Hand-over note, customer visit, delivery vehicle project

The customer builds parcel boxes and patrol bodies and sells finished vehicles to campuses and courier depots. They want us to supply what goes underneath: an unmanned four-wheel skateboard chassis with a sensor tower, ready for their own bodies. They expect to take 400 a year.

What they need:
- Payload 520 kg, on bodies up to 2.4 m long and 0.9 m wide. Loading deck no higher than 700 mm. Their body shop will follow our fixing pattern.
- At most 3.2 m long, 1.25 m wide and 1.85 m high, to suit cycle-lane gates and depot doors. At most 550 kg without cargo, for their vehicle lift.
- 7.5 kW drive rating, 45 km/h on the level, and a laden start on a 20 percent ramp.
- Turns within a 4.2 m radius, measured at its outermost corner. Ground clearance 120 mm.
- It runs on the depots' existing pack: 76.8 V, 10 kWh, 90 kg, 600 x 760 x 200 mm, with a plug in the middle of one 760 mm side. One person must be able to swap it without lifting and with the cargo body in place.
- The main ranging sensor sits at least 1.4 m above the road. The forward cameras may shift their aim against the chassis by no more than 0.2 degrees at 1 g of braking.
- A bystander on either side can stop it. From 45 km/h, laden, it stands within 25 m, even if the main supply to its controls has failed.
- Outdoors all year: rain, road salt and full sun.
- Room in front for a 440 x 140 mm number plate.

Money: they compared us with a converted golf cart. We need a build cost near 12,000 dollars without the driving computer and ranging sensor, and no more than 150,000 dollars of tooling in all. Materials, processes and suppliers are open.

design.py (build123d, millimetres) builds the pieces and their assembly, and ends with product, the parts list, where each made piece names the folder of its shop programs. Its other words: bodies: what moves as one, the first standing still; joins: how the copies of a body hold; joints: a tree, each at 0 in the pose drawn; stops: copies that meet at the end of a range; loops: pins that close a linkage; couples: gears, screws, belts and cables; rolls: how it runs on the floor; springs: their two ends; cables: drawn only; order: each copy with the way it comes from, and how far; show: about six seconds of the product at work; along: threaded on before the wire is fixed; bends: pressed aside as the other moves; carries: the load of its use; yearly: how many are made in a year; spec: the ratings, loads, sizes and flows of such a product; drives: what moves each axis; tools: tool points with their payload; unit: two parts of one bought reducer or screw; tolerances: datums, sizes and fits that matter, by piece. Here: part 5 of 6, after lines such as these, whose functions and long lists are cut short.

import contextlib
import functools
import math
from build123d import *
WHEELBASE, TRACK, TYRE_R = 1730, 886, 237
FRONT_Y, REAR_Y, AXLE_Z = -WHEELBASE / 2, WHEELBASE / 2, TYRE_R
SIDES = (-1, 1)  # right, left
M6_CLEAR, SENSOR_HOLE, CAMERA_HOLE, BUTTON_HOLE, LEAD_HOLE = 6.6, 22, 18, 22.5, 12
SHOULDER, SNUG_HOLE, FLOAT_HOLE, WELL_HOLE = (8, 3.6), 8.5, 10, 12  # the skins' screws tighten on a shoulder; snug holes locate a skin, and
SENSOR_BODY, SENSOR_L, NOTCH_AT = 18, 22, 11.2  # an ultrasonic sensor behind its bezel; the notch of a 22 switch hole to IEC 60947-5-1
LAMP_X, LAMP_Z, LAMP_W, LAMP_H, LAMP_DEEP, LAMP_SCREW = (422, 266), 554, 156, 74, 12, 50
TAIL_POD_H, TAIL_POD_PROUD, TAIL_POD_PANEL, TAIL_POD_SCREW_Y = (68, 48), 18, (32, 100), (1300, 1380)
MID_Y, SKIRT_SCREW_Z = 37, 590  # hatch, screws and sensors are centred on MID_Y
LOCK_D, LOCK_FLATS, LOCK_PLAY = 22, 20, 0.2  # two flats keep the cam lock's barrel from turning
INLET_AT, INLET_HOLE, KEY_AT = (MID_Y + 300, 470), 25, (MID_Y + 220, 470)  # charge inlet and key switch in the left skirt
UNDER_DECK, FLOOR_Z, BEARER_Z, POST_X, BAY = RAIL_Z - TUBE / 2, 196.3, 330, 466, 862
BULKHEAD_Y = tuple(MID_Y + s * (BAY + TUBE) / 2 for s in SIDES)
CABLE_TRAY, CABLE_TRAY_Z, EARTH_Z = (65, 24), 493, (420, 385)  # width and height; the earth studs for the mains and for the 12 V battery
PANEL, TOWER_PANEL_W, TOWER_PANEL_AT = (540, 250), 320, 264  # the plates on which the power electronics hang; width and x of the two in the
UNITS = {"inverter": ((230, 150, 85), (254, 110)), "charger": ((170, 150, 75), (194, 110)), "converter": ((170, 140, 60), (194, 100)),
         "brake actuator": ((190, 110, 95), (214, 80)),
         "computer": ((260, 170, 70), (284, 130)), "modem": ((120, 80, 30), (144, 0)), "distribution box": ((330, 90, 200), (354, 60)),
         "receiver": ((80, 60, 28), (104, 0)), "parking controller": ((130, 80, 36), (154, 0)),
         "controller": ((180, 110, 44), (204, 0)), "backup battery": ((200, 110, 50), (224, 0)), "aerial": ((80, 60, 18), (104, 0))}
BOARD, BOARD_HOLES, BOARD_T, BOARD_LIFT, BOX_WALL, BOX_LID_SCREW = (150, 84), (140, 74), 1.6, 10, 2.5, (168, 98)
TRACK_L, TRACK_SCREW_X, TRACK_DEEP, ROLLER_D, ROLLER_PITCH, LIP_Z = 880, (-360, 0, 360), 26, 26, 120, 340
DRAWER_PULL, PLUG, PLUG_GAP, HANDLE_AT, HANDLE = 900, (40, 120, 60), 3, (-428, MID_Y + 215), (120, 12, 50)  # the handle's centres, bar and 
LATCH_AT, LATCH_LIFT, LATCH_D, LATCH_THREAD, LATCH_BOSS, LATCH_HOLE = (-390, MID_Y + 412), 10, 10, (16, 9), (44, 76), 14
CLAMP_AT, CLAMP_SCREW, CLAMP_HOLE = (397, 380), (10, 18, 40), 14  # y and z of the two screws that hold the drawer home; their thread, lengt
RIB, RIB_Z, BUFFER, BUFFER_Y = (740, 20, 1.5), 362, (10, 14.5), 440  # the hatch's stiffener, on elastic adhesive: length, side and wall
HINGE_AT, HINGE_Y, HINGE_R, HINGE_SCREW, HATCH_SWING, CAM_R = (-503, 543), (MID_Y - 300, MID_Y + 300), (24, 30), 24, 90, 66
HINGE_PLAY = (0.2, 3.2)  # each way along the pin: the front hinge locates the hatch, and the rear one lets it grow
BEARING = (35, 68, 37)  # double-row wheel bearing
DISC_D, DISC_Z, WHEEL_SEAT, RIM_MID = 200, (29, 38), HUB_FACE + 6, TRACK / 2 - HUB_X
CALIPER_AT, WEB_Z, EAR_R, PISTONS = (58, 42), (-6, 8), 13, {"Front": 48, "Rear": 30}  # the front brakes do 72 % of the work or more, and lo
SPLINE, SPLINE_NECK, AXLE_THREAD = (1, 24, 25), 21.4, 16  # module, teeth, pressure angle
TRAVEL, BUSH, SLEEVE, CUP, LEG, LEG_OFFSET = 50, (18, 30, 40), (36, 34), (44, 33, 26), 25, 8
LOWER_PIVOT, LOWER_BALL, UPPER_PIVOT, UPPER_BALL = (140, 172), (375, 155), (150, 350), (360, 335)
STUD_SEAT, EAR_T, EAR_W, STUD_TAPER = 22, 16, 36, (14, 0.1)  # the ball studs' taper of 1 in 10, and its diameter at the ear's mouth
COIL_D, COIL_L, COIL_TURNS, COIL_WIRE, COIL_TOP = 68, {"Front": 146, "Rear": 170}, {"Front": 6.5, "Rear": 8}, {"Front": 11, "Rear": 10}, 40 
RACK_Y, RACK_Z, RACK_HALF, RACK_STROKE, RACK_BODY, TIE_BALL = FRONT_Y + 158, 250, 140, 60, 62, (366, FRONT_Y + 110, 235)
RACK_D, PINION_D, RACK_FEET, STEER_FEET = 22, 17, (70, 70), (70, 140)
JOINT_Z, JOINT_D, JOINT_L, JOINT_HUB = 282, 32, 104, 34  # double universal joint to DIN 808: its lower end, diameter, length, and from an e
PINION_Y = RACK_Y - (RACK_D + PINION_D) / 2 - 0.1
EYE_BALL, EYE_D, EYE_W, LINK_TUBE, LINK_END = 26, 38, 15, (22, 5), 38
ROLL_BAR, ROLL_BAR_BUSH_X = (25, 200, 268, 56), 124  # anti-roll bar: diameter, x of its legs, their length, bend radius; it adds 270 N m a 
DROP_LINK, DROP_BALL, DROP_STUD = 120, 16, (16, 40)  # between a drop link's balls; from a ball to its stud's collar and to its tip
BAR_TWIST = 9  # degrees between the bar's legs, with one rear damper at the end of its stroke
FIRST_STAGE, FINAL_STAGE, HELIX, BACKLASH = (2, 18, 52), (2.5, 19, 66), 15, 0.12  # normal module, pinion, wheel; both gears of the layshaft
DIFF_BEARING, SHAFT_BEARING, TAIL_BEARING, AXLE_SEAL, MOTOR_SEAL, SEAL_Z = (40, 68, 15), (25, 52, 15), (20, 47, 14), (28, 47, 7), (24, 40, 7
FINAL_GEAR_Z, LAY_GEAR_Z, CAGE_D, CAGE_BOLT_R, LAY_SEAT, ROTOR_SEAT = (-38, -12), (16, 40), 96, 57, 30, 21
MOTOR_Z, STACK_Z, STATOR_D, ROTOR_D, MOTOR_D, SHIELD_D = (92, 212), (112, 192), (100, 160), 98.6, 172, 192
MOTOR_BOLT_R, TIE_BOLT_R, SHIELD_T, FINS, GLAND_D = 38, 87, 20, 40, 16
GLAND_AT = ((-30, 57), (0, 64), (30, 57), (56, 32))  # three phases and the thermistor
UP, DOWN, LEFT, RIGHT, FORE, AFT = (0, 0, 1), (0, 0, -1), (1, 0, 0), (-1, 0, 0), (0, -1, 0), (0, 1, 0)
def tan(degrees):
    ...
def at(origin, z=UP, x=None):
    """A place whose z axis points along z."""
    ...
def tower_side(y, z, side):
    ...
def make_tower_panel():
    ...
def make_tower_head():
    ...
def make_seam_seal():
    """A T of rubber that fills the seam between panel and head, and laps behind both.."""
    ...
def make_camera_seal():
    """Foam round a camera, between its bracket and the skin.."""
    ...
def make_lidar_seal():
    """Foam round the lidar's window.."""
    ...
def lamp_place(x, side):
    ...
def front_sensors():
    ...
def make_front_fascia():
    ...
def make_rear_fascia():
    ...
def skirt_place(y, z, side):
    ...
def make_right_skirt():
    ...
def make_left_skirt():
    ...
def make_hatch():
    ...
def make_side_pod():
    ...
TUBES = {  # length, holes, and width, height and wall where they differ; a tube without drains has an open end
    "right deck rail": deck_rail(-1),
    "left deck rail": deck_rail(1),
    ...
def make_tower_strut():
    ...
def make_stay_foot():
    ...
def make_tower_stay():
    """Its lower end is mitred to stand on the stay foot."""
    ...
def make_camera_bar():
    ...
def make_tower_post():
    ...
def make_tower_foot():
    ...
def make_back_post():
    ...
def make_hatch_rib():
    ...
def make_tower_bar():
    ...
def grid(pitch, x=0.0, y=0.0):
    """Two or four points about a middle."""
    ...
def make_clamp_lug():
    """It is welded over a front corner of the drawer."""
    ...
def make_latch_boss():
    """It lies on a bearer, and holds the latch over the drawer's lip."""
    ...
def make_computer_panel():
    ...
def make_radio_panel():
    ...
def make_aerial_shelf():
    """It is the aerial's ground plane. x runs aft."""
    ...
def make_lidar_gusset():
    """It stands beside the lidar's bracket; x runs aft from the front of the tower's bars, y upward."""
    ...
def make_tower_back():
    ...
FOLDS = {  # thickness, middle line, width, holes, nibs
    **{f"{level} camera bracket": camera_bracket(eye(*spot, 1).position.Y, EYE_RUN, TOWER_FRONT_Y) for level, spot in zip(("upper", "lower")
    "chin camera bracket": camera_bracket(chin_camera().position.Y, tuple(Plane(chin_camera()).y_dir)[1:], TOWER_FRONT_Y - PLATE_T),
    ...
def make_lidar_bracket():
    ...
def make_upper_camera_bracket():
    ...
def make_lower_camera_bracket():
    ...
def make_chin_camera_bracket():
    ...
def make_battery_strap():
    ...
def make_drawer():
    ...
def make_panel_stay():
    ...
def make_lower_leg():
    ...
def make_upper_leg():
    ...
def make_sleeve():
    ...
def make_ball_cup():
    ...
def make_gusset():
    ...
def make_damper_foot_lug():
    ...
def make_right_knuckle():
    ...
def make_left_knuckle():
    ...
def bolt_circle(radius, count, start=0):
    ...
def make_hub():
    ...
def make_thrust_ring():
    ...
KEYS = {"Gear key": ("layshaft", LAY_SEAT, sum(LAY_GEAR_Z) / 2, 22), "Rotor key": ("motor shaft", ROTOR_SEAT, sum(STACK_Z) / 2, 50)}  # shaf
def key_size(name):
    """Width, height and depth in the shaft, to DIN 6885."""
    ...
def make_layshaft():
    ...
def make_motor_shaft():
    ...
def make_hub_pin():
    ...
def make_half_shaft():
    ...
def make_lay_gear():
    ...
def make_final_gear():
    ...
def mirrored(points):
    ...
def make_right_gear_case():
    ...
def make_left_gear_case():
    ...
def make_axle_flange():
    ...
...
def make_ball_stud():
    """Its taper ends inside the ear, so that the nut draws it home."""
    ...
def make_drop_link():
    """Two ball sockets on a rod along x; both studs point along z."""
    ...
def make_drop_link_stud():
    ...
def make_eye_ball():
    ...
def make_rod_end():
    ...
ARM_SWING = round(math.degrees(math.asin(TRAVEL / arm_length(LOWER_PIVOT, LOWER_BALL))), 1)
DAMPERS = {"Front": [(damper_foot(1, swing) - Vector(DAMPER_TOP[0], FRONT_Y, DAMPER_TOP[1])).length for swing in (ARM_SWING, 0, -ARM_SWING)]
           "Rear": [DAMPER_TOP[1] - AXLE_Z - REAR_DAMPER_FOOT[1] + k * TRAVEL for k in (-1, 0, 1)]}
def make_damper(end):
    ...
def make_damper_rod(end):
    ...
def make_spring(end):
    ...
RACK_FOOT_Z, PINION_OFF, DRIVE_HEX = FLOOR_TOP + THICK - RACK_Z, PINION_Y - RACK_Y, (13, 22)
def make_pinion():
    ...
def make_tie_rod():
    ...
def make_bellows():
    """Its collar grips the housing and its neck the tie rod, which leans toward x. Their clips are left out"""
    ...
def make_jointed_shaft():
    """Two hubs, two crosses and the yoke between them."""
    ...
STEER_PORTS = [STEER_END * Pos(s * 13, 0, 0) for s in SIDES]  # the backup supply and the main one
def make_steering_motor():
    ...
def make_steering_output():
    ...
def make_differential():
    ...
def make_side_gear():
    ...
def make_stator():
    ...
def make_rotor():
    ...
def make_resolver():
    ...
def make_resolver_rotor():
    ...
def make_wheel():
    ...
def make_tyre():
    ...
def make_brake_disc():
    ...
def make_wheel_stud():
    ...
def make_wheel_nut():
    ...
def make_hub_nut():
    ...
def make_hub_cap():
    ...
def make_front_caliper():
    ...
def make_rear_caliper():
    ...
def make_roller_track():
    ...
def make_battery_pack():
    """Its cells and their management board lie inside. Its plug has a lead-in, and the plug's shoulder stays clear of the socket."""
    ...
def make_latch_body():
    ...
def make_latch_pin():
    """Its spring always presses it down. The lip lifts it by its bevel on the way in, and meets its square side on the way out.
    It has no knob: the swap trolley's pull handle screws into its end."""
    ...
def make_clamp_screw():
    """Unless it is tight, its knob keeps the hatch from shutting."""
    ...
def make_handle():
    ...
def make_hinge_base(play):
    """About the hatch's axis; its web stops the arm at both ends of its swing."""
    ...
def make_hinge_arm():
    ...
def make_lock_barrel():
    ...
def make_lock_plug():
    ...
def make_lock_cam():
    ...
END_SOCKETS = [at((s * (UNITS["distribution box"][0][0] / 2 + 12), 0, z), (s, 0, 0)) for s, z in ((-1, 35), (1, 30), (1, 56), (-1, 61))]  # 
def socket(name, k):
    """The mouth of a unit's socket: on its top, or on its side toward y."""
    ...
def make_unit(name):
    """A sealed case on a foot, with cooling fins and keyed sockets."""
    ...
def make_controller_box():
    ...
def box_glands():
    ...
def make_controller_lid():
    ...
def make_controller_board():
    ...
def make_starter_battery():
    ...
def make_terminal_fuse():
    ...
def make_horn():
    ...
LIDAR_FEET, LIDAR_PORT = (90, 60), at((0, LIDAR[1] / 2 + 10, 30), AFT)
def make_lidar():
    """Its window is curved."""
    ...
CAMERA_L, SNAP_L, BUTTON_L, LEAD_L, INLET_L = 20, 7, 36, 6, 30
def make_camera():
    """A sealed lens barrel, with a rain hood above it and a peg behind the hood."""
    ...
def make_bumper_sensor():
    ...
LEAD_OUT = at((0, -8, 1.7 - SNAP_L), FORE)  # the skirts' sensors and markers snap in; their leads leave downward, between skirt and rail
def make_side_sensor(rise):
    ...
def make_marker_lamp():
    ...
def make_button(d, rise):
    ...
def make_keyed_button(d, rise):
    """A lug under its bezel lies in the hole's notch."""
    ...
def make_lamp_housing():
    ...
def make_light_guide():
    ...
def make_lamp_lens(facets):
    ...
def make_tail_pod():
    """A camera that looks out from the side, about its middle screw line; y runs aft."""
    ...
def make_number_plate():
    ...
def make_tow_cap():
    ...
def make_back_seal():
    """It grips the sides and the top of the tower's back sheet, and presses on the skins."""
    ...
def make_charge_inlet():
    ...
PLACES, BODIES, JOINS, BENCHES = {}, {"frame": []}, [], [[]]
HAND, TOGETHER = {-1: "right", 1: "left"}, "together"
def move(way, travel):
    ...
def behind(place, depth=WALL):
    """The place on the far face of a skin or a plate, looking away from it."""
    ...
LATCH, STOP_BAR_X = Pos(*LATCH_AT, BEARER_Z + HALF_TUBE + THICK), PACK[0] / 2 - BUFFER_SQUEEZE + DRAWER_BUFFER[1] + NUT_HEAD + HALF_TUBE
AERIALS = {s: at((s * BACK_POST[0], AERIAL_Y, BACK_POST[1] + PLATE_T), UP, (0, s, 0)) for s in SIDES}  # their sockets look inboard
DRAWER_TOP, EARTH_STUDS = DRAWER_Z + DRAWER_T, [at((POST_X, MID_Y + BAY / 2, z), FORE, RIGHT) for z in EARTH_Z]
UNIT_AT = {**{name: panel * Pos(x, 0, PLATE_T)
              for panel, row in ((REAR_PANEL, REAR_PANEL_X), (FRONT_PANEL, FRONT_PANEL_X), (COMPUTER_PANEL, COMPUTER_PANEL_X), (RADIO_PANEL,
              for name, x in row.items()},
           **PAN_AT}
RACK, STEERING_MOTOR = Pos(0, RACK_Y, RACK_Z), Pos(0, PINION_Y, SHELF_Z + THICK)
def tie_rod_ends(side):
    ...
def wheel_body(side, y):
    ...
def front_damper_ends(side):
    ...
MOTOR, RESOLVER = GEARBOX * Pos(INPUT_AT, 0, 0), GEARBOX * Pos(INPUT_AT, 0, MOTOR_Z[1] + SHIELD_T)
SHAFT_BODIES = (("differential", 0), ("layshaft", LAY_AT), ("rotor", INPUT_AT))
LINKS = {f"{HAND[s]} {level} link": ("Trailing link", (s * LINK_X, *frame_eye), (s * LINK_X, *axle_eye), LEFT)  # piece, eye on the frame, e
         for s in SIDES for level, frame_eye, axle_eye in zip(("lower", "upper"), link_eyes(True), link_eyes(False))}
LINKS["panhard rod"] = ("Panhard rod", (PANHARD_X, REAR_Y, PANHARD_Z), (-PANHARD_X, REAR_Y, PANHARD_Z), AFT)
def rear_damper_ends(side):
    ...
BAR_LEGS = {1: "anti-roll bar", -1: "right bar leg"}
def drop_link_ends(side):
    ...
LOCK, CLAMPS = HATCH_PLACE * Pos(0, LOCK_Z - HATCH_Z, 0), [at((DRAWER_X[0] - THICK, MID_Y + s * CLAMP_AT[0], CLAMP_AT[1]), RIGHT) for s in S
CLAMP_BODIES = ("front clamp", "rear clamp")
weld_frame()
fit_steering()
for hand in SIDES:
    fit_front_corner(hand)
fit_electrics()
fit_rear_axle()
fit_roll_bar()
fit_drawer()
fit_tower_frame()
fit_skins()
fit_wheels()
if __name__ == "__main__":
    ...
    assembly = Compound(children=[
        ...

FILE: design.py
        PLACES["Pinion"][0] * make_pinion(),  # Pinion-1
        *PLACES["Tie rod"] * make_tie_rod(),  # Tie rod
        *PLACES["Tie rod stud"] * make_ball_stud(),  # Tie rod stud
        *PLACES["Bellows"] * make_bellows(),  # Bellows
        *PLACES["Flange screw"] * make_screw("Flange screw"),  # Flange screw
        *PLACES["Mounting nut"] * make_nut("Mounting nut"),  # Mounting nut
        PLACES["Jointed shaft"][0] * make_jointed_shaft(),  # Jointed shaft-1
        PLACES["Steering motor"][0] * make_steering_motor(),  # Steering motor-1
        PLACES["Steering output"][0] * make_steering_output(),  # Steering output-1
        *PLACES["Ball cup"] * make_ball_cup(),  # Ball cup
        *PLACES["Lower leg"] * make_lower_leg(),  # Lower leg
        *PLACES["Sleeve"] * make_sleeve(),  # Sleeve
        *PLACES["Gusset"] * make_gusset(),  # Gusset
        *PLACES["Damper foot lug"] * make_damper_foot_lug(),  # Damper foot lug
        *PLACES["Bush"] * make_bush(),  # Bush
        *PLACES["Bush core"] * make_bush_core(),  # Bush core
        *PLACES["Ball socket"] * make_ball_socket(),  # Ball socket
        *PLACES["Ball stud"] * make_ball_stud(),  # Ball stud
        *PLACES["Front damper"] * make_damper("Front"),  # Front damper
        *PLACES["Front damper rod"] * make_damper_rod("Front"),  # Front damper rod
        *PLACES["Front spring"] * make_spring("Front"),  # Front spring
        *PLACES["Front damper ball"] * make_eye_ball(),  # Front damper ball
        *PLACES["Pivot bolt"] * make_screw("Pivot bolt"),  # Pivot bolt
        *PLACES["Lock nut"] * make_nut("Lock nut"),  # Lock nut
        PLACES["Right knuckle"][0] * make_right_knuckle(),  # Right knuckle-1
        *PLACES["Wheel bearing outer"] * make_outer_ring(BEARING),  # Wheel bearing outer
        *PLACES["Wheel bearing inner"] * make_inner_ring(BEARING),  # Wheel bearing inner
        *PLACES["Circlip"] * make_circlip(),  # Circlip
        *PLACES["Hub"] * make_hub(),  # Hub
        *PLACES["Wheel stud"] * make_wheel_stud(),  # Wheel stud
        *PLACES["Hub pin"] * make_hub_pin(),  # Hub pin
        *PLACES["Hub nut"] * make_hub_nut(),  # Hub nut
        *PLACES["Hub cap"] * make_hub_cap(),  # Hub cap
        *PLACES["Brake disc"] * make_brake_disc(),  # Brake disc
        *PLACES["Front caliper"] * make_front_caliper(),  # Front caliper
        *PLACES["Caliper bolt"] * make_screw("Caliper bolt"),  # Caliper bolt
        *PLACES["Upper leg"] * make_upper_leg(),  # Upper leg
        PLACES["Left knuckle"][0] * make_left_knuckle(),  # Left knuckle-1
        PLACES["Inverter"][0] * make_unit("inverter"),  # Inverter-1
        *PLACES["Foot screw"] * make_screw("Foot screw"),  # Foot screw
        PLACES["Charger"][0] * make_unit("charger"),  # Charger-1
        PLACES["Converter"][0] * make_unit("converter"),  # Converter-1
        PLACES["Brake actuator"][0] * make_unit("brake actuator"),  # Brake actuator-1
        PLACES["Distribution box"][0] * make_unit("distribution box"),  # Distribution box-1
        *PLACES["Box screw"] * make_screw("Box screw"),  # Box screw
        *PLACES["Box nut"] * make_nut("Box nut"),  # Box nut
        *PLACES["Earth lug"] * make_earth_lug(),  # Earth lug
        PLACES["Starter battery"][0] * make_starter_battery(),  # Starter battery-1
        PLACES["Battery strap"][0] * make_battery_strap(),  # Battery strap-1
        *PLACES["Unit screw"] * make_screw("Unit screw"),  # Unit screw
        PLACES["Terminal fuse"][0] * make_terminal_fuse(),  # Terminal fuse-1
        PLACES["Horn"][0] * make_horn(),  # Horn-1
        PLACES["Right gear case"][0] * make_right_gear_case(),  # Right gear case-1
        *PLACES["Differential bearing outer"] * make_outer_ring(DIFF_BEARING),  # Differential bearing outer
        *PLACES["Differential bearing inner"] * make_inner_ring(DIFF_BEARING),  # Differential bearing inner
        *PLACES["Shaft bearing outer"] * make_outer_ring(SHAFT_BEARING, balls=False),  # Shaft bearing outer
        *PLACES["Shaft bearing inner"] * make_inner_ring(SHAFT_BEARING, balls=False),  # Shaft bearing inner
        *PLACES["Dowel"] * make_dowel(),  # Dowel
        PLACES["Differential cage"][0] * make_differential(),  # Differential cage-1
        *PLACES["Side gear"] * make_side_gear(),  # Side gear
        PLACES["Final gear"][0] * make_final_gear(),  # Final gear-1
        *PLACES["Gear screw"] * make_screw("Gear screw"),  # Gear screw
        PLACES["Layshaft"][0] * make_layshaft(),  # Layshaft-1
        PLACES["Gear key"][0] * make_key("Gear key"),  # Gear key-1
        PLACES["Lay gear"][0] * make_lay_gear(),  # Lay gear-1
        PLACES["Motor shaft"][0] * make_motor_shaft(),  # Motor shaft-1
        PLACES["Left gear case"][0] * make_left_gear_case(),  # Left gear case-1
        *PLACES["Case screw"] * make_screw("Case screw"),  # Case screw
        PLACES["Breather"][0] * make_breather(),  # Breather-1
        PLACES["Drain plug"][0] * make_drain_plug(),  # Drain plug-1
        *PLACES["Axle seal"] * make_seal(AXLE_SEAL),  # Axle seal
        PLACES["Motor seal"][0] * make_seal(MOTOR_SEAL),  # Motor seal-1
        PLACES["Sealing cap"][0] * make_sealing_cap(),  # Sealing cap-1
        PLACES["Front shield"][0] * make_front_shield(),  # Front shield-1
        *PLACES["Shield screw"] * make_screw("Shield screw"),  # Shield screw
        PLACES["Rotor key"][0] * make_key("Rotor key"),  # Rotor key-1
        PLACES["Rotor"][0] * make_rotor(),  # Rotor-1
        PLACES["Motor housing"][0] * make_motor_housing(),  # Motor housing-1
        PLACES["Stator"][0] * make_stator(),  # Stator-1
        PLACES["Tail bearing outer"][0] * make_outer_ring(TAIL_BEARING),  # Tail bearing outer-1
        PLACES["Tail bearing inner"][0] * make_inner_ring(TAIL_BEARING),  # Tail bearing inner-1
        PLACES["Rear shield"][0] * make_rear_shield(),  # Rear shield-1
        *PLACES["Tie bolt"] * make_screw("Tie bolt"),  # Tie bolt
        PLACES["Resolver rotor"][0] * make_resolver_rotor(),  # Resolver rotor-1
        PLACES["Resolver"][0] * make_resolver(),  # Resolver-1
        PLACES["Rotor spacer"][0] * make_rotor_spacer(),  # Rotor spacer-1
        PLACES["Wave washer"][0] * make_wave_washer(),  # Wave washer-1
        *PLACES["Gland"] * make_gland(),  # Gland
        *PLACES["Axle tube"] * make_axle_tube(),  # Axle tube
        *PLACES["Axle flange"] * make_axle_flange(),  # Axle flange
        *PLACES["Axle plate"] * make_axle_plate(),  # Axle plate
        *PLACES["Rear carrier"] * make_rear_carrier(),  # Rear carrier
        *PLACES["Half-shaft"] * make_half_shaft(),  # Half-shaft
        *PLACES["Thrust ring"] * make_thrust_ring(),  # Thrust ring
        *PLACES["Rear caliper"] * make_rear_caliper(),  # Rear caliper
        *PLACES["Trailing link"] * make_trailing_link(),  # Trailing link
        *PLACES["Rod end"] * make_rod_end(),  # Rod end
        *PLACES["Rod end ball"] * make_eye_ball(),  # Rod end ball
        *PLACES["Jam nut"] * make_nut("Jam nut"),  # Jam nut
        PLACES["Panhard rod"][0] * make_panhard_rod(),  # Panhard rod-1
        *PLACES["Rear damper"] * make_damper("Rear"),  # Rear damper
        *PLACES["Rear damper rod"] * make_damper_rod("Rear"),  # Rear damper rod
        *PLACES["Rear spring"] * make_spring("Rear"),  # Rear spring
        *PLACES["Rear damper ball"] * make_eye_ball(),  # Rear damper ball
        *PLACES["Bar plate"] * make_bar_plate(),  # Bar plate
        *PLACES["Drop link lug"] * make_drop_link_lug(),  # Drop link lug
        *PLACES["Drop link"] * make_drop_link(),  # Drop link
        *PLACES["Drop link stud"] * make_drop_link_stud(),  # Drop link stud
        *PLACES["Drop link nut"] * make_nut("Drop link nut"),  # Drop link nut
        *PLACES["Bar bush"] * make_bar_bush(),  # Bar bush
        PLACES["Anti-roll bar"][0] * make_anti_roll_bar(),  # Anti-roll bar-1
        *PLACES["Saddle"] * make_saddle(),  # Saddle
        *PLACES["Saddle screw"] * make_screw("Saddle screw"),  # Saddle screw
        *PLACES["Roller track"] * make_roller_track(),  # Roller track
        *PLACES["Button screw"] * make_screw("Button screw"),  # Button screw
        PLACES["Drawer"][0] * make_drawer(),  # Drawer-1
        *PLACES["Clamp lug"] * make_clamp_lug(),  # Clamp lug
        *PLACES["Clamp screw"] * make_clamp_screw(),  # Clamp screw
        PLACES["Latch boss"][0] * make_latch_boss(),  # Latch boss-1
        PLACES["Handle"][0] * make_handle(),  # Handle-1
        *PLACES["Handle screw"] * make_screw("Handle screw"),  # Handle screw
        PLACES["Battery pack"][0] * make_battery_pack(),  # Battery pack-1
        *PLACES["Pack screw"] * make_screw("Pack screw"),  # Pack screw
        PLACES["Receiver"][0] * make_unit("receiver"),  # Receiver-1
        PLACES["Backup battery"][0] * make_unit("backup battery"),  # Backup battery-1
        PLACES["Parking controller"][0] * make_unit("parking controller"),  # Parking controller-1
        PLACES["Controller"][0] * make_controller_box(),  # Controller-1
        *PLACES["Gland nut"] * make_panel_nut(GLAND_D),  # Gland nut
        PLACES["Controller board"][0] * make_controller_board(),  # Controller board-1
        *PLACES["Board screw"] * make_screw("Board screw"),  # Board screw
        PLACES["Controller lid"][0] * make_controller_lid(),  # Controller lid-1
        *PLACES["Lid screw"] * make_screw("Lid screw"),  # Lid screw
        PLACES["Latch body"][0] * make_latch_body(),  # Latch body-1
        PLACES["Latch pin"][0] * make_latch_pin(),  # Latch pin-1
        PLACES["Hinge base"][0] * make_hinge_base(HINGE_PLAY[0]),  # Hinge base-1
        PLACES["Floating hinge base"][0] * make_hinge_base(HINGE_PLAY[1]),  # Floating hinge base-1
        PLACES["Hinge arm"][0] * make_hinge_arm(),  # Hinge arm-1
        PLACES["Floating hinge arm"][0] * make_hinge_arm(),  # Floating hinge arm-1
        PLACES["Hatch"][0] * make_hatch(),  # Hatch-1
        PLACES["Hatch rib"][0] * make_hatch_rib(),  # Hatch rib-1
        PLACES["Lock barrel"][0] * make_lock_barrel(),  # Lock barrel-1
        PLACES["Lock plug"][0] * make_lock_plug(),  # Lock plug-1
        *PLACES["Button nut"] * make_panel_nut(22),  # Button nut
        PLACES["Lock cam"][0] * make_lock_cam(),  # Lock cam-1
        *PLACES["Tower post"] * make_tower_post(),  # Tower post
        PLACES["Tower foot"][0] * make_tower_foot(),  # Tower foot-1
        *PLACES["Tower bar"] * make_tower_bar(),  # Tower bar
        PLACES["Computer panel"][0] * make_computer_panel(),  # Computer panel-1
        PLACES["Radio panel"][0] * make_radio_panel(),  # Radio panel-1
        PLACES["Stay foot"][0] * make_stay_foot(),  # Stay foot-1
        *PLACES["Lidar gusset"] * make_lidar_gusset(),  # Lidar gusset
        *PLACES["Tower strut"] * make_tower_strut(),  # Tower strut
        *PLACES["Tower stay"] * make_tower_stay(),  # Tower stay
        *PLACES["Aerial shelf"] * make_aerial_shelf(),  # Aerial shelf
        *PLACES["Aerial"] * make_unit("aerial"),  # Aerial
        PLACES["Panel stay"][0] * make_panel_stay(),  # Panel stay-1
        PLACES["Lidar bracket"][0] * make_lidar_bracket(),  # Lidar bracket-1
        *PLACES["Back post"] * make_back_post(),  # Back post
        PLACES["Camera bar"][0] * make_camera_bar(),  # Camera bar-1
        *PLACES["Upper camera bracket"] * make_upper_camera_bracket(),  # Upper camera bracket
        *PLACES["Lower camera bracket"] * make_lower_camera_bracket(),  # Lower camera bracket
        PLACES["Chin camera bracket"][0] * make_chin_camera_bracket(),  # Chin camera bracket-1
        *PLACES["Camera seal"] * make_camera_seal(),  # Camera seal
        PLACES["Lidar seal"][0] * make_lidar_seal(),  # Lidar seal-1
        PLACES["Computer"][0] * make_unit("computer"),  # Computer-1
        PLACES["Modem"][0] * make_unit("modem"),  # Modem-1
        PLACES["Lidar"][0] * make_lidar(),  # Lidar-1
        *PLACES["Tower bolt"] * make_screw("Tower bolt"),  # Tower bolt
        PLACES["Right skirt"][0] * make_right_skirt(),  # Right skirt-1
        *PLACES["Side sensor"] * make_side_sensor(10),  # Side sensor
        *PLACES["Wing sensor"] * make_side_sensor(2),  # Wing sensor
        *PLACES["Sensor nut"] * make_ring_nut(SENSOR_HOLE),  # Sensor nut
        *PLACES["Marker lamp"] * make_marker_lamp(),  # Marker lamp
        *PLACES["Skin screw"] * make_shoulder_screw("Skin screw"),  # Skin screw
        PLACES["Left skirt"][0] * make_left_skirt(),  # Left skirt-1
        PLACES["Charge inlet"][0] * make_charge_inlet(),  # Charge inlet-1
        PLACES["Key switch"][0] * make_keyed_button(30, 8),  # Key switch-1
        PLACES["Inlet nut"][0] * make_panel_nut(INLET_HOLE),  # Inlet nut-1
        PLACES["Front fascia"][0] * make_front_fascia(),  # Front fascia-1
        *PLACES["Bumper sensor"] * make_bumper_sensor(),  # Bumper sensor
        *PLACES["Camera"] * make_camera(),  # Camera
        *PLACES["Camera nut"] * make_panel_nut(CAMERA_HOLE),  # Camera nut
        PLACES["Tow cap"][0] * make_tow_cap(),  # Tow cap-1
        PLACES["Number plate"][0] * make_number_plate(),  # Number plate-1
        *PLACES["Head lamp"] * make_lamp_housing(),  # Head lamp
        *PLACES["Head lamp light guide"] * make_light_guide(),  # Head lamp light guide
        *PLACES["Head lamp lens"] * make_lamp_lens(6),  # Head lamp lens
        *PLACES["Lamp screw"] * make_shoulder_screw("Lamp screw"),  # Lamp screw
        *PLACES["Signal lamp"] * make_lamp_housing(),  # Signal lamp
        *PLACES["Signal lamp light guide"] * make_light_guide(),  # Signal lamp light guide
        *PLACES["Signal lamp lens"] * make_lamp_lens(1),  # Signal lamp lens
        PLACES["Rear fascia"][0] * make_rear_fascia(),  # Rear fascia-1
        *PLACES["Tail lamp"] * make_lamp_housing(),  # Tail lamp
        *PLACES["Tail pod"] * make_tail_pod(),  # Tail pod
        *PLACES["Fascia screw"] * make_shoulder_screw("Fascia screw"),  # Fascia screw
        PLACES["Tower panel"][0] * make_tower_panel(),  # Tower panel-1
        PLACES["Seam seal"][0] * make_seam_seal(),  # Seam seal-1
        PLACES["Tower head"][0] * make_tower_head(),  # Tower head-1
        *PLACES["Stop button"] * make_keyed_button(36, 9),  # Stop button
        *PLACES["Start button"] * make_button(42, 6),  # Start button
        *PLACES["Side pod"] * make_side_pod(),  # Side pod
        *PLACES["Pod screw"] * make_pod_screw(),  # Pod screw
        *PLACES["Tower screw"] * make_shoulder_screw("Tower screw"),  # Tower screw
        PLACES["Tower back"][0] * make_tower_back(),  # Tower back-1
        PLACES["Back seal"][0] * make_back_seal(),  # Back seal-1
        *PLACES["Wheel"] * make_wheel(),  # Wheel
        *PLACES["Tyre"] * make_tyre(),  # Tyre
        *PLACES["Wheel nut"] * make_wheel_nut(),  # Wheel nut
    ])


# ======== What each piece is
def made(material, finish, *names):
    return {name: {"folder": name.lower().replace(" ", "_").replace("-", "_"), "material": material, "finish": finish} for name in names}


def bought(what, material, finish, parts, **more):
    """The parts of one bought item, each with its grams."""
    return {name: {"bought": what, "material": material, "finish": finish, "grams": grams, **more} for name, grams in parts.items()}


def thread(d, pitch, z0, z1, points=((0, 0),), male=False):
    return [{"male": male, "d": d, "pitch": pitch, "from": [x, y, z0], "to": [x, y, z1]} for x, y in points]


def male(d, pitch, z0, z1):
    return thread(d, pitch, z0, z1, male=True)


STEEL, STRONG, CAST, ALLOY = "mild steel S235", "structural steel S355", "cast iron", "aluminium A380"
ZINC, BLACK, PAINT, DARK = "zinc steel", "black plastic", "black paint", "#4a4a4c plastic"
RACK_SET, DIFFERENTIAL = "rack and pinion steering set, 53 mm a turn, with tie rods", "bevel differential gearbox, 800 N m"
BALL_JOINT, ROD_END = "screw-in suspension ball joint M33 x 1.5, 22 mm ball, 1:10 taper stud M12", "rod end M14, bore 12, with misalignment spacers"
BAR_LINK = f"anti-roll bar drop link, {DROP_LINK} between its two booted ball joints, studs M10"
STEER_DRIVE = "steering servo: worm gear motor 12 V 400 W, 26 N m, with driver, absolute encoder and two supply inputs, IP67"
TRACTION = "frameless permanent-magnet motor 72 V 7.5 kW, 30 N m, 6000 rpm, with thermistor"
WHEEL, BUSHING, HINGE = "steel wheel 13 x 4.50B with tyre 145/50 R13", "bonded rubber pivot bush 12 x 30 x 40, shell 34, with thrust lips", "gooseneck torque hinge, 3 N m, stop at 90 degrees"
CAM_LOCK, PLUNGER = "quarter-turn cam lock 22 x 18, 20 across flats, cam 66, key captive while open", "spring latch M16x1.5, keyed bevelled pin 10, travel 10, without knob or rest position, pin tapped M6"
LAMP_THREADS, CALIPER_THREADS = thread(6, 1, 0, 10, grid((2 * LAMP_SCREW, 0))), thread(10, 1.5, WEB_Z[1], WEB_Z[1] + 14, mirrored([CALIPER_AT]))
COIL_RATE = {end: round(79300 * wire**4 / (8 * (COIL_D - wire) ** 3 * COIL_TURNS[end])) for end, wire in COIL_WIRE.items()}
# Screws without a lock nut go in with thread-locking compound, and the faces of gear case and motor with liquid gasket; neither is a piece here
# The lugs stand 0.5 wider until their bolt is tightened; they are drawn tight
PIECES = {
    **made("ASA", "white plastic", "Tower head", "Tower panel", "Side pod"),
    **made("ASA", DARK, "Front fascia", "Rear fascia", "Right skirt", "Left skirt", "Hatch"),
    **made(STRONG, "dark grey paint", *[name.capitalize() for name in TUBES], "Wishbone plate", "Link plate", "Damper lug", "Panhard lug", "Fascia tab", "End tab",
           "Clamp plate", "Clamp lug", "Latch boss", "Hatch keeper", "Bar plate", "Tower stay"),
    **made(STEEL, "dark grey paint", *[name.capitalize() for name in FOLDS if name != "arch liner"], "Floor pan", "Nose tray", "Rack plate", "Steering shelf",
           "Rear panel", "Front panel", "Computer panel", "Radio panel", "Aerial shelf", "Lidar gusset", "Panel stay", "Tow socket", "Crush sleeve", "Cargo pad", "Cargo nut"),
    **made(STRONG, PAINT, "Lower leg", "Upper leg", "Gusset", "Damper foot lug", "Axle tube", "Axle plate", "Drop link lug"),
    **made(STEEL, PAINT, "Arch liner", "Liner rib", "Sleeve", "Ball cup", "Axle flange", "Trailing link", "Panhard rod"),
    **made("aluminium 5052-H32", "white paint", "Tower back"),
    **made("cast steel", PAINT, "Rear carrier"),
    **made("alloy steel 42CrMo4", PAINT, "Right knuckle", "Left knuckle", "Anti-roll bar"),
    **made("steel C45", ZINC, "Thrust ring", "Rotor spacer"),
    **made("alloy steel 42CrMo4", ZINC, "Hub"),
    **made("alloy steel 42CrMo4", "steel", "Hub pin", "Half-shaft"),
    **made("case-hardening steel 16MnCr5", "steel", "Layshaft", "Motor shaft", "Lay gear", "Final gear"),
    **made("aluminium A356", "aluminium", "Right gear case", "Left gear case"),
    **made("aluminium 6063-T6", "aluminium", "Motor housing", "Hatch rib"),
    **made("aluminium 6061-T6", "aluminium", "Front shield", "Rear shield"),
    **made("foam", "black rubber", "Camera seal", "Lidar seal"),
    **made("FR4", "green plastic", "Controller board"),
    **{name: {"bought": f"{standard} M{d}x{length}", **({"finish": "blackened steel"} if standard == "ISO7380" else {})}
       for name, (standard, d, length) in SCREWS.items() if standard != "ISO4014"},
    **bought("hexagon bolt with plain shank, ISO 4014 M12 x 70, class 10.9", "bolt steel 23MnB4", ZINC, {"Pivot bolt": 78}, threads=male(12, 1.75, -40, -70)),
    **{name: {"bought": f"{standard} M{d}"} for name, (standard, d, _) in NUTS.items()},
    **{f"Shaft bearing {part}": {"bought": "BEARING 6205"} for part in ("inner", "outer")},
    **bought("shielded, greased ball bearing 6204-2Z C3, 20 x 47 x 14", "bearing steel 100Cr6", "steel", {"Tail bearing inner": 38, "Tail bearing outer": 72}),
    "Dowel": {"bought": "ISO2338 6x20"},
    "Clinch nut": {"bought": "CLINCH M6"},
    "Pod screw": {"bought": "TAPPING 4.2x16"},
    "Buffer": {"bought": "FOOT {}x{}".format(*BUFFER)},
    **bought("cable gland M16 x 1.5, for 5 to 10 mm", "PA6", BLACK, {"Gland": 6}, threads=male(GLAND_D, 1.5, 0, -8)),
    **bought("blind rivet nut M6, flat head, sheet 0.5-3, steel", ZINC, ZINC, {"Rivet nut": 4.3}, threads=thread(6, 1, -7.5, -14)),
    **{name: entry for name, (head, shoulder, length) in SHOULDER_SCREWS.items()
       for entry in bought(f"fairing screw M6 x {length} with locking patch, shoulder {SHOULDER[0]} x {shoulder}, head {head}", "bolt steel 23MnB4", "blackened steel",
                           {name: round(0.012 * head**2 + 0.22 * length + 1.4, 1)}, threads=male(6, 1, -shoulder, -shoulder - length)).values()},
    **bought("weld-on earth stud M6, flange 14", STEEL, ZINC, {"Earth stud": 5}, threads=male(6, 1, 13, 2)),
    **bought("crimp ring terminal M6, 6 mm2", "copper", "steel", {"Earth lug": 3}),
    **bought("bow handle 120 centres, bar 12, tapped M6", STEEL, ZINC, {"Handle": 160}, threads=thread(6, 1, 0, 12, mirrored([(0, HANDLE[0] / 2)]))),
    **{name: entry for name, d, pitch in (("Camera nut", CAMERA_HOLE, 1), ("Button nut", 22, 1.5), ("Inlet nut", INLET_HOLE, 1.5), ("Gland nut", GLAND_D, 1.5))
       for entry in bought(f"panel nut M{d} x {pitch}", "PA6", BLACK, {name: 2}, threads=thread(d, pitch, 0, 4)).values()},
    **bought("ball bearing 6008, 40 x 68 x 15", "bearing steel 100Cr6", "steel", {"Differential bearing inner": 65, "Differential bearing outer": 125}),
    **bought("sealed double-row wheel bearing 35 x 68 x 37", "bearing steel 100Cr6", "steel", {"Wheel bearing inner": 180, "Wheel bearing outer": 360}),
    **bought("bore circlip DIN 472 68 x 2.5, groove 71 x 2.65", "spring steel", "blackened steel", {"Circlip": 19}, flexible=True),
    **{name: {"bought": "rotary shaft seal {} x {} x {}, type A, fkm".format(*size), "material": "rubber", "finish": "black rubber", "grams": 15}
       for name, size in (("Axle seal", AXLE_SEAL), ("Motor seal", MOTOR_SEAL))},
    **{name: {"bought": "parallel key DIN6885 A {} x {} x {}, steel C45".format(*key_size(name)[:2], length), "material": "steel C45", "finish": "steel",
              "grams": round(0.0073 * math.prod(key_size(name)[:2]) * length, 1)} for name, (*_, length) in KEYS.items()},
    **bought("drain plug M12 x 1.5 with bonded sealing ring", STEEL, ZINC, {"Drain plug": 14}, threads=male(12, 1.5, 0, -10.5)),
    **bought("gearbox breather plug M12 x 1.5 with bonded sealing ring", STEEL, ZINC, {"Breather": 25}, threads=male(12, 1.5, 0, -10.5)),
    **bought(BUSHING, STEEL, ZINC, {"Bush": 65, "Bush core": 43}),
    **bought("half of a split anti-roll bar bush, bore 25", "rubber", "black rubber", {"Bar bush": 32}),
    **bought(BAR_LINK, "steel C45", PAINT, {"Drop link": 150}),
    **bought(BAR_LINK, "alloy steel 42CrMo4", ZINC, {"Drop link stud": 42}, threads=male(10, 1.5, DROP_STUD[1], DROP_STUD[0])),
    **bought("rubber-coated sealing cap 40 x 7", "rubber", "black rubber", {"Sealing cap": 12}),
    **bought("saddle for an anti-roll bar bush 44 x 30", STEEL, ZINC, {"Saddle": 125}),
    **bought(BALL_JOINT, "steel C45", ZINC, {"Ball socket": 160}, threads=male(CUP[1], 1.5, CUP[2] / 2, -CUP[2] / 2)),
    **bought(BALL_JOINT, "alloy steel 42CrMo4", "steel", {"Ball stud": 88}, threads=male(12, 1.75, STUD_END, STUD_SEAT + EAR_T - 2)),
    **bought(ROD_END, "steel C45", ZINC, {"Rod end": 125}, threads=male(14, 2, LINK_END + 24, LINK_END - 14)),
    **bought(ROD_END, "bearing steel 100Cr6", "steel", {"Rod end ball": 65}),
    **{name: entry for end, wire in COIL_WIRE.items()
       for finish, parts in ((PAINT, {"damper": 900}), ("chrome", {"damper rod": 520, "damper ball": 65}),
                             ("red paint", {"spring": round(0.0194 * wire**2 * (COIL_D - wire) * COIL_TURNS[end], -1)}))
       for name, entry in bought(f"{end.lower()} coil-over damper, {round(DAMPERS[end][1])} between eyes, spring {COIL_RATE[end]} N/mm, with helper spring and bump stop",
                                 "steel", finish,
                                 {f"{end} {part}": grams for part, grams in parts.items()}).items()},
    **bought(RACK_SET, ALLOY, "aluminium", {"Rack housing": 650}),
    **bought(RACK_SET, "steel C45", "steel", {"Rack": 960, "Pinion": 130, "Tie rod": 280}),
    **bought(RACK_SET, "alloy steel 42CrMo4", "steel", {"Tie rod stud": 88}, threads=male(12, 1.75, STUD_END, STUD_SEAT + EAR_T - 2)),
    **bought(RACK_SET, "rubber", "black rubber", {"Bellows": 30}),
    **bought(f"double universal joint DIN 808, {JOINT_D} x {JOINT_L}, hexagon bores {DRIVE_HEX[0]}, with set screws and boots", "steel C45", ZINC, {"Jointed shaft": 450}),
    **bought(STEER_DRIVE, ALLOY, "aluminium", {"Steering motor": 3900, "Steering output": 450}),
    **bought(DIFFERENTIAL, "ductile iron", "cast iron", {"Differential cage": 3600}, threads=thread(8, 1.25, FINAL_GEAR_Z[0], -48, bolt_circle(CAGE_BOLT_R, 6))),
    **bought(DIFFERENTIAL, "case-hardening steel 16MnCr5", "steel", {"Side gear": 320}),
    **bought(TRACTION, "electrical steel M270-35A", "copper", {"Stator": 8600}),
    **bought(TRACTION, "electrical steel M270-35A", "steel", {"Rotor": 4300}),
    **bought("frameless resolver, 7 V 10 kHz, with cover", ALLOY, "aluminium", {"Resolver": 180, "Resolver rotor": 45}),
    **bought(WHEEL, "steel DC01", "steel", {"Wheel": 5200}),
    **bought(WHEEL, "rubber", "#38383a plastic", {"Tyre": 4900}),
    **bought("brake disc 200 x 9, four holes on 100", CAST, CAST, {"Brake disc": 2150}),
    **bought("wheel stud M12 x 1.5, knurled, head 18 x 4", "bolt steel 23MnB4", ZINC, {"Wheel stud": 41}, threads=male(12, 1.5, WHEEL_SEAT + 22, WHEEL_SEAT)),
    **bought("capped wheel nut M12 x 1.5", "bolt steel 23MnB4", "chrome", {"Wheel nut": 30}, threads=thread(12, 1.5, 0, 21)),
    **bought("flanged hub lock nut M16 x 1.5", "bolt steel 23MnB4", ZINC, {"Hub nut": 50}, threads=thread(AXLE_THREAD, 1.5, 2, 16)),
    **bought("hub dust cap 40, ribbed", "rubber", "black rubber", {"Hub cap": 10}),
    **bought(f"hydraulic disc caliper, {PISTONS['Front']} mm piston, with pads", "ductile iron", PAINT, {"Front caliper": 1900}, threads=CALIPER_THREADS),
    **bought(f"hydraulic disc caliper, {PISTONS['Rear']} mm piston, with pads and self-locking 12 V 10 A parking motor", "ductile iron", PAINT, {"Rear caliper": 2000},
             threads=CALIPER_THREADS),
    **bought("wave spring washer for bearing 6204, 46.6 x 39.2 x 0.6, 90 N", "spring steel", "bright steel", {"Wave washer": 2.3}, flexible=True),
    **bought("roller track 880, eight ball-bearing rollers, flared entry, 300 kg a pair", STEEL, ZINC, {"Roller track": 1900}),
    **bought("star knob screw M10 x 18, knob 40", STEEL, BLACK, {"Clamp screw": 75}, threads=male(CLAMP_SCREW[0], 1.5, 0, -CLAMP_SCREW[1])),
    **bought("rubber buffer 30 x 20 with stud M6", "rubber", "black rubber", {"Drawer buffer": 24}, threads=male(6, 1, 0, -16)),
    **bought("LiFePO4 battery pack 76.8 V 130 Ah, 10 kWh, with management board, thermistors, fuse, contactors and blind-mate plug, IP67", "aluminium 5052-H32",
             "grey paint", {"Battery pack": 90000}),
    **bought(PLUNGER, STEEL, ZINC, {"Latch body": 55}, threads=male(LATCH_THREAD[0], 1.5, 0, -LATCH_THREAD[1])),
    **bought(PLUNGER, STEEL, ZINC, {"Latch pin": 25}),
    **bought(HINGE, "zinc", PAINT, {"Hinge base": 90, "Hinge arm": 130}),
    **bought(f"{HINGE}, with 3 of end float each way", "zinc", PAINT, {"Floating hinge base": 95, "Floating hinge arm": 130}),
    **bought(CAM_LOCK, "zinc", BLACK, {"Lock barrel": 45}, threads=male(LOCK_D, 1.5, 0, -18)),
    **bought(CAM_LOCK, "zinc", BLACK, {"Lock plug": 26, "Lock cam": 33}),

    **{name: {"bought": what, "material": ALLOY, "finish": finish, "grams": grams} for name, what, finish, grams in (
        ("Inverter", "motor inverter 72 V, 120 A rated, 300 A peak, CAN, IP67", "aluminium", 4200),
        ("Charger", "isolated on-board charger 220 V in, 87.6 V 20 A out, fused both sides, IP67", "aluminium", 3000),
        ("Converter", "isolated DC-DC converter 72 V to 13.8 V, 1200 W, IP67", "aluminium", 2200),
        ("Brake actuator", "electro-hydraulic brake unit 12 V 30 A, 19 mm tandem cylinder, 10 MPa, with reservoir, two supply inputs, stop input, deceleration control and "
                           "rear proportioning valve (2.5 MPa, slope 0.3)", PAINT, 4200),
        ("Backup battery", "backup battery LiFePO4 12.8 V 10 Ah, 100 A for 10 s, with management board, thermistor, heater, charger, CAN and four fused outputs, IP67", PAINT, 1800),
        ("Aerial", "low-profile aerial in a plastic dome: satellite L1/L5 and 0.6 to 6 GHz, two sockets, IP67", BLACK, 140),
        ("Distribution box", "power distribution unit: 300 A traction fuse, 30 A 125 V DC fuses for converter and charger, contactor, precharge, 12 V fuses and relays, CAN hub, "
                             "socket floating 3, IP67", PAINT, 4600),
        ("Computer", "fanless driving computer 12 V 90 W, two supply inputs, sealed sockets, IP67", PAINT, 3600),
        ("Modem", "5G modem and satellite positioning unit 12 V 6 W, three aerial sockets, IP67", PAINT, 360),
        ("Receiver", "remote control receiver 2.4 GHz 5 V 0.2 W, with aerial socket, IP67", PAINT, 160),
        ("Parking controller", "parking brake controller 12 V, two 20 A H-bridges with current cut-off, two supply inputs, CAN and stop input, IP67", PAINT, 380))},
    **bought("die-cast enclosure 180 x 110 x 46, IP66", ALLOY, "aluminium", {"Controller": 520},
             threads=thread(4, 0.7, UNITS["controller"][0][2], UNITS["controller"][0][2] - 12, grid(BOX_LID_SCREW)) + thread(3, 0.5, BOARD_LIFT, BOARD_LIFT - 7,
                     grid(BOARD_HOLES))),
    **bought("die-cast enclosure 180 x 110 x 46, IP66", ALLOY, "aluminium", {"Controller lid": 130}),
    **bought("AGM battery 12 V 35 Ah", "PP", BLACK, {"Starter battery": 10500}),
    **bought("battery terminal clamp with 125 A fuse", "PA6", "red plastic", {"Terminal fuse": 70}),
    **bought("disc horn 12 V 3 A", STEEL, PAINT, {"Horn": 220}),
    **bought("solid-state lidar, 120 degrees, 12 V 15 W", ALLOY, "#1c1c1e plastic", {"Lidar": 1100}, threads=thread(6, 1, 0, 12, grid(LIDAR_FEET))),
    **bought("automotive camera, M18 barrel with locating peg, power over coax 2 W", ALLOY, BLACK, {"Camera": 22}, threads=male(CAMERA_HOLE, 1, 0, -CAMERA_L)),
    **bought("side camera pod, power over coax 2 W", "ASA", BLACK, {"Tail pod": 180},
             threads=thread(6, 1, 0, 10, [(0, y - sum(TAIL_POD_SCREW_Y) / 2) for y in TAIL_POD_SCREW_Y])),
    **bought("ultrasonic sensor 12 V 0.3 W, flush bezel, M22 barrel 22 long", "PA6", "#333335 plastic", {"Bumper sensor": 18}, threads=male(SENSOR_HOLE, 1, 0, -SENSOR_L)),
    **{name: entry for name, kind, grams in (("Side sensor", "raised", 18), ("Wing sensor", "flush", 16))
       for entry in bought(f"snap-in ultrasonic sensor 12 V 0.3 W, {kind} bezel, for a 22 hole, body 18 x 22, with side lead and plug", "PP", "#333335 plastic", {name: grams}).values()},
    **bought("snap-in LED marker lamp 12 V 0.5 W, for a 22 hole, with side lead and plug", "PP", "white plastic", {"Marker lamp": 20}),
    **bought(f"knurled ring nut M{SENSOR_HOLE} x 1", "PA6", BLACK, {"Sensor nut": 1}, threads=thread(SENSOR_HOLE, 1, 0, 3)),
    **bought("self-adhesive EPDM T seal for a 3 mm seam, cut to 1250", "rubber", "black rubber", {"Seam seal": 40}),
    **bought("clip-on EPDM edge seal for sheet of 1 to 2, cut to 3100", "rubber", "black rubber", {"Back seal": 95}),
    **bought("key switch 22 mm with locating lug, 2 NO, 10 A, IP67", "PA6", BLACK, {"Key switch": 45}, threads=male(22, 1.5, 0, -BUTTON_L)),
    **bought("clip-on edge trim for sheet of 1 to 2, cut to 55", "rubber", "black rubber", {"Edge trim": 2}),
    **{name: entry for lamp, what, lens in (("Head lamp", "LED head lamp 12 V 20 W", "#9a9ca0 plastic"),
                                            ("Signal lamp", "LED turn and position lamp 12 V 6 W", "#303034 plastic"))
       for name, entry in {**bought(what, ALLOY, BLACK, {lamp: 260}, threads=LAMP_THREADS), **bought(what, "PC", "white plastic", {f"{lamp} light guide": 28}),
                           **bought(what, "PC", lens, {f"{lamp} lens": 10})}.items()},
    **bought("LED tail, stop and turn lamp 12 V 6 W", "PC", "red plastic", {"Tail lamp": 150}, threads=LAMP_THREADS),
    **bought("emergency stop button 22 mm with locating lug, low 36 mm head, 3 NC, 10 A", "PA6", "#d04a58 plastic", {"Stop button": 40}, threads=male(22, 1.5, 0, -BUTTON_L)),
    **bought("reset push button 22 mm, 42 mm cap, 1 NO", "PA6", "white plastic", {"Start button": 35}, threads=male(22, 1.5, 0, -BUTTON_L)),
    **bought("charge inlet 220 V 16 A with cap", "PA6", BLACK, {"Charge inlet": 70}, threads=male(INLET_HOLE, 1.5, 0, -INLET_L)),
    **bought("self-adhesive number plate carrier 440 x 140", "ASA", DARK, {"Number plate": 170}),
    **bought("snap-in hole plug 22, 37 mm head", "PP", DARK, {"Tow cap": 5}),
}


# ======== How it moves
def joint(name, kind, on, moves, point, axis, span=None, **more):
    return {"name": name, "type": kind, "on": on, "moves": moves, "at": list(point), "axis": list(axis), **({"range": span} if span else {}), **more}


def loop(a, b, point, axis=None):
    return {"between": [a, b], "at": list(point), **({"axis": list(axis)} if axis else {"type": "ball"})}


STEER_TURN = round(math.degrees(RACK_STROKE / (PINION_D / 2)), 1)
JOINTS = [joint("steering", "hinge", "frame", "pinion", (0, PINION_Y, RACK_Z), UP, [-STEER_TURN, STEER_TURN]),
          joint("rack", "slide", "frame", "rack", RACK.position, RIGHT, [-RACK_STROKE, RACK_STROKE])]
LOOPS, STOPS, SPRINGS = [], [], []
for n, s in enumerate(SIDES, 1):
    hand, lower_ball, upper_ball = HAND[s], *[Vector(s * x, FRONT_Y, z) for x, z in (LOWER_BALL, UPPER_BALL)]
    JOINTS += [joint(f"{hand} front suspension", "hinge", "frame", f"{hand} lower arm", (s * LOWER_PIVOT[0], FRONT_Y, LOWER_PIVOT[1]), (0, -s, 0),
                     [-ARM_SWING, ARM_SWING]),
               joint(f"{hand} upper arm", "hinge", "frame", f"{hand} upper arm", (s * UPPER_PIVOT[0], FRONT_Y, UPPER_PIVOT[1]), (0, -s, 0)),
               joint(f"{hand} kingpin", "ball", f"{hand} lower arm", f"{hand} knuckle", lower_ball, (upper_ball - lower_ball).normalized()),
               joint(f"{hand} tie rod", "ball", "rack", f"{hand} tie rod", tie_rod_ends(s)[0], (tie_rod_ends(s)[1] - tie_rod_ends(s)[0]).normalized()),
               joint(wheel_body(s, FRONT_Y), "hinge", f"{hand} knuckle", wheel_body(s, FRONT_Y), (s * TRACK / 2, FRONT_Y, AXLE_Z), LEFT)]
    LOOPS += [loop(f"{hand} upper arm", f"{hand} knuckle", upper_ball), loop(f"{hand} tie rod", f"{hand} knuckle", tie_rod_ends(s)[1])]
    STOPS += [{"joint": f"{hand} front suspension", "at": way * ARM_SWING, "between": [f"Front damper rod-{n}", f"Front damper-{n}"]} for way in SIDES]
for body, (_, frame_eye, axle_eye, _) in LINKS.items():
    JOINTS.append(joint(body, "ball", "frame", body, frame_eye, (Vector(axle_eye) - Vector(frame_eye)).normalized()))
    if body == "right lower link":
        JOINTS.append(joint("axle", "ball", body, "axle", axle_eye, LEFT))
    else:
        LOOPS.append(loop(body, "axle", axle_eye))
for end, ends in (("Front", front_damper_ends), ("Rear", rear_damper_ends)):
    for n, s in enumerate(SIDES, 1):
        (foot, top), (shut, length, out), name = map(Vector, ends(s)), DAMPERS[end], f"{HAND[s]} {end.lower()} damper"
        way, front = (top - foot).normalized(), end == "Front"
        JOINTS += [joint(f"{name} mount", "hinge" if front else "ball", "frame", f"{name} rod", top, AFT if front else way),
                   joint(name, "slide", f"{name} rod", name, top, way, [length - out, length - shut])]
        LOOPS.append(loop(name, f"{HAND[s]} lower arm" if front else "axle", foot, AFT if front else None))
        SPRINGS.append({"copy": f"{end} spring-{n}", "from": [name, list(top - way * (COIL_TOP + COIL_L[end]))], "to": [f"{name} rod", list(top - way * COIL_TOP)]})
# The anti-roll bar turns freely in its bushes, and twists between its legs as the axle rolls
JOINTS += [joint("anti-roll bar", "hinge", "frame", BAR_LEGS[1], (0, BAR_Y, FLOOR_Z), LEFT),
           joint("bar twist", "hinge", BAR_LEGS[1], BAR_LEGS[-1], (0, BAR_Y, FLOOR_Z), LEFT, [-BAR_TWIST, BAR_TWIST], flexes="Anti-roll bar-1")]
for s in SIDES:
    (low, high), body = drop_link_ends(s), f"{HAND[s]} drop link"
    JOINTS.append(joint(body, "ball", "axle", body, high, DOWN))
    LOOPS.append(loop(body, BAR_LEGS[s], low))
SPRINGS.append({"copy": "Anti-roll bar-1", **{end: [BAR_LEGS[s], [s * ROLL_BAR[1], DROP_Y, FLOOR_Z]] for end, s in (("from", 1), ("to", -1))}})
JOINTS += [joint(body, "hinge", "axle", body, (0, REAR_Y + x, AXLE_Z), LEFT) for body, x in SHAFT_BODIES]
JOINTS += [joint(wheel_body(s, REAR_Y), "hinge", "axle", wheel_body(s, REAR_Y), (s * TRACK / 2, REAR_Y, AXLE_Z), LEFT) for s in SIDES]
HATCH_OPEN, UNCLAMPED = {"lock": 90, "hatch": HATCH_SWING}, dict.fromkeys(CLAMP_BODIES, 360 * 13)
JOINTS += [joint("hatch", "hinge", "frame", "hatch", (HINGE_AT[0], MID_Y, HINGE_AT[1]), AFT, [0, HATCH_SWING], after={"lock": 90},
                 holds_by=["Hinge base-1", "Hinge arm-1"]),
           joint("lock", "hinge", "hatch", "lock", LOCK.position, Plane(LOCK).z_dir, [0, 90], holds_by=["Lock barrel-1", "Lock plug-1"]),
           # The drawer runs on into the like tracks of the depot's swap trolley, which hooks on the hatch keeper and so follows the frame's height
           joint("drawer", "slide", "frame", "drawer", (0, MID_Y, LIP_Z), RIGHT, [0, DRAWER_PULL], after={**HATCH_OPEN, **UNCLAMPED, "latch": LATCH_LIFT}, comes_out=True),
           joint("latch", "slide", "frame", "latch", LATCH.position, UP, [0, LATCH_LIFT], holds_by=["Latch body-1", "Latch pin-1"]),
           *[joint(name, "screw", "frame", name, place.position, RIGHT, [0, UNCLAMPED[name]], pitch=1.5, after=HATCH_OPEN, comes_out=True)
             for name, place in zip(CLAMP_BODIES, CLAMPS)]]
RATIO = FIRST_STAGE[2] / FIRST_STAGE[1] * FINAL_STAGE[2] / FINAL_STAGE[1]


# ======== Cables and hoses
def cable(d, finish, *way):
    """From a terminal, round corners, to a terminal. A terminal is a place that looks along its lead. A corner is (x, y, z), where None keeps the last value;
    a number is a straight run out of the first terminal or into the last. A body's name holds for what follows it."""
    body, corners = "frame", []
    for k, item in enumerate(way):
        if isinstance(item, str):
            body = item
        elif isinstance(item, Location):
            corners.append((body, item.position))
        elif isinstance(item, tuple):
            corners.append((body, Vector(*[old if new is None else new for old, new in zip(corners[-1][1], item)])))
        else:
            corners.append((body, (way[-1 if k == len(way) - 2 else k - 1] * Pos(0, 0, item)).position))
    ways = [(b - a).normalized() for (_, a), (_, b) in zip(corners, corners[1:])]
    through = [(*corners[0], ways[0])]
    for (body, point), before, after in zip(corners[1:], ways, ways[1:]):
        reach = BEND * d * tan(before.get_angle(after) / 2)
        through += [(body, point - before * reach, before), (body, point + after * reach, after)] if reach > 0.5 else [(body, point, after)]
    return {"d": d, "finish": finish, "through": [[body, list(move(point, 1)), [round(v, 3) for v in heading]]
                                                  for body, point, heading in [*through, (*corners[-1], ways[-1])]]}


def port(name, k):
    return UNIT_AT[name] * socket(name, k)


def from_box(k):
    """Out of the distribution box, up to the socket's own level, and along the bay to the nearer bulkhead."""
    column = k // 2
    return port("distribution box", k), (None, None, 471 + 11 * min(column, 9 - column)), (None, BULKHEAD_Y[column > 4] + (20 if column > 4 else -40), None)


def over_tower(start, x):
    """Across the tower from start to x, between the struts and the stays."""
    return [(gate, -1284, None) for gate in sorted((-112, 112), reverse=x < start) if min(start, x) < gate < max(start, x)]


def down_tower(k, x, z):
    """Out of the computer, and down in front of it."""
    return port("computer", k), (None, None, 1090 + 2 * k), *over_tower(TOWER_PANEL_AT, x), (x, -1335, None), (None, None, z)


def up_tower(k, x, z):
    return port("computer", k), (None, None, 1130 + 2 * k), *over_tower(TOWER_PANEL_AT, x), (x, -1290, 1200), (None, None, z)


def aerial_lead(side, k, end):
    """From an aerial down past the cameras to a socket of modem or receiver."""
    start, x = AERIALS[side] * socket("aerial", k), end.position.X
    return cable(5, SIGNAL, start, 30, (None, None, 1520), (side * 290, -1270 - 10 * k, 1430), (None, None, 1220 + 10 * k),
                 *[(gate, y, 1170 + 10 * k) for gate, y, _ in over_tower(side * 290, x)], (x, end.position.Y, 1140), end)


def to_tail(side, k, z):
    """From the foot of the tower along the bay and over the axle."""
    return (side * (290 + 6 * k), -1260, z), (None, 660, None), (side * 250, 760, z - 4 * k), (None, 1280, None)


BEND, POWER, SIGNAL, LIVE, EARTH = 3.6, "orange plastic", "black rubber", "red plastic", "green plastic"  # bend radius in diameters
WINDING = [RESOLVER * Pos(x, y, STACK_Z[1] + 14 - MOTOR_Z[1] - SHIELD_T) for x, y in GLAND_AT]
LAMPS = [behind(lamp_place(x, s), LEAD_L) for s in (1, -1) for x in LAMP_X[::s]]
NOSE_SENSORS = [behind(front_sensors()[k], SENSOR_L) for k in (3, 2, 0, 1)]
BOARD_PORTS = [UNIT_AT["controller"] * place * Pos(0, 0, (BOARD[0] - UNITS["controller"][0][0]) / 2 - 4) for place in box_glands()]
EARTH_LUGS = [stud * at((22, 0, 5), LEFT) for stud in EARTH_STUDS]
on_skirt = lambda y, side: skirt_place(y, SKIRT_SCREW_Z, side) * LEAD_OUT
LOOM_X, LOOM_Z, BOX_ENDS = on_skirt(MID_Y, 1).position.X, UNDER_DECK - 16, [UNIT_AT["distribution box"] * place for place in END_SOCKETS]
on_tower = lambda spot, side: behind(tower_side(*spot, side), BUTTON_L)

# Rails: 76.8 V, 300 A peak from the pack, through its blind-mate plug to the fuse, precharge and contactor in the distribution box;
#        there the 4 mm2 leads to converter (17 A) and charger (20 A) each start at a fuse of 30 A;
#        13.8 V, 90 A from the converter on a red and a black lead, backed by the 12 V battery, through the box's fuses and the key switch's main relay;
#        12.8 V, 100 A for 10 s from the backup battery, on leads of their own to the second inputs of brake unit, parking controller, steering servo and computer;
#        220 V, 10 A from the inlet to the charger.
# The inlet's earth has a stud of its own on the frame, and the 12 V negative a bond on another; the traction circuit floats. The 12 V battery has a fuse on its pole.
# Cables and hoses lie in the two trays or are tied every 200 to the tubes and the pan; they hang in loops toward axle and knuckles.
# Each skirt carries its own loom, clipped along its top; the looms' plugs lie inboard, under the deck rail.
# Each ends in a sealed plug or union with its own strain relief. Ties, plugs and unions are left out
# Traction motor (three phases, 300 A peak), resolver and thermistor: inverter.
# Steering servo (45 A peak, own driver and encoder), brake unit (30 A), parking controller, inverter, charger and computer: CAN and 12 V from the box.
# Parking motors (10 A each): the parking controller's H-bridges, which run them either way and cut off at the clamping current.
# The controller board reads the receiver, and works the contactor and seven relays in the box: stop loop, head, position, stop, left and right lamps, horn.
# The lamps' leads have a core for each of these circuits.
# The first contacts of both stop buttons lie in series with the contactor's coil and cut the drive. Their second contacts lie in series with the board's stop loop relay,
# and feed the stop inputs of brake unit and parking controller. The third, with the reset buttons, go to the board.
# So a stop button, a broken wire, a dead board or a dead 12 V rail opens the loop. The brake unit then slows all four wheels at 0.4 g, through its proportioning valve
# and on the backup battery if need be, while the computer steers on. The parking calipers close at a standstill and hold without power;
# if the brake unit has failed, they close in steps that keep to 0.15 g. The vehicle doesn't start unless the backup battery reports its charge.
# Lidar, modem, eleven cameras and twelve ultrasonic sensors on three bus chains: computer. The box's free socket is the diagnostic port.
# Aerials: both satellite leads and the left wideband lead go to the modem, the right wideband lead to the receiver.
CABLES = [
    *[cable(11, POWER, *from_box(18 + k), (300 - 14 * k, 610, None), (None, 720 + 14 * k, 460), 112 + 14 * k, port("inverter", k)) for k in (0, 1)],
    cable(6, SIGNAL, *from_box(16), (310, 600, None), (None, 670, None), 62, port("inverter", 2)),
    *[cable(10, POWER, port("inverter", 3 + k), (None, 690, None), (None, 790, 485), (None, 900, None), "axle", (305, 1017 + 30 * k, 440), 99, WINDING[k])
      for k in range(3)],
    cable(6, SIGNAL, port("inverter", 6), (None, 690, None), (None, 790, 485), (None, 1000, None), "axle", (290, 1140, 400), (None, None, AXLE_Z), 34,
          RESOLVER * Pos(0, 0, 24)),
    cable(6, SIGNAL, port("inverter", 7), (None, 680, None), (None, 780, 485), (None, 900, None), "axle", (280, 1103, 430), 74, WINDING[3]),
    cable(5, SIGNAL, from_box(13)[0], (None, None, KEY_AT[1]), (None, KEY_AT[0], None), 30, behind(skirt_place(*KEY_AT, 1), BUTTON_L)),
    cable(9, POWER, *from_box(17), (300, 590, None), (250, 690, 505), (-30, None, None), 92, port("charger", 0)),
    cable(9, SIGNAL, behind(skirt_place(*INLET_AT, 1), INLET_L), 48, (None, 420, 512), (None, 540, None), (280, 640, None), (200, 740, 515), (-90, None, None), 142,
          port("charger", 1)),
    cable(4, EARTH, behind(skirt_place(*INLET_AT, 1) * Pos(0, -8, 0), INLET_L), 24, (430, 380, 445), (395, 440, EARTH_Z[0]), 40, EARTH_LUGS[0]),
    cable(5, SIGNAL, *from_box(15)[:2], (None, 300, None), (385, 420, EARTH_Z[1]), 52, EARTH_LUGS[1]),
    cable(9, POWER, *from_box(0), (320, -520, None), (None, -590, None), 81, port("converter", 2)),
    cable(9, SIGNAL, BOX_ENDS[0], (None, -300, None), (300, -400, None), (None, -630, None), (None, None, 400), 121, port("converter", 1)),
    cable(9, LIVE, *from_box(1), (300, -510, None), (None, -610, None), 101, port("converter", 0)),
    cable(9, SIGNAL, *from_box(2), (300, -530, None), (215, -620, 480), 40, STEERING_MOTOR * STEER_PORTS[1]),
    cable(7, SIGNAL, BOX_ENDS[3], (None, -190, None), (345, -260, 250), (200, -335, 243), 75, port("backup battery", 0)),
    cable(8, SIGNAL, port("backup battery", 1), (None, -480, None), (215, -580, 300), (None, -620, 425), 40, STEERING_MOTOR * STEER_PORTS[0]),
    cable(6, SIGNAL, port("backup battery", 2), (None, -520, None), (250, -630, 330), (286, -630, 550), (None, -1268, None), (430, None, 700), (None, None, 1100), 73.5,
          port("computer", 16)),
    cable(8, SIGNAL, port("backup battery", 3), (None, -620, None), 76, port("brake actuator", 5)),
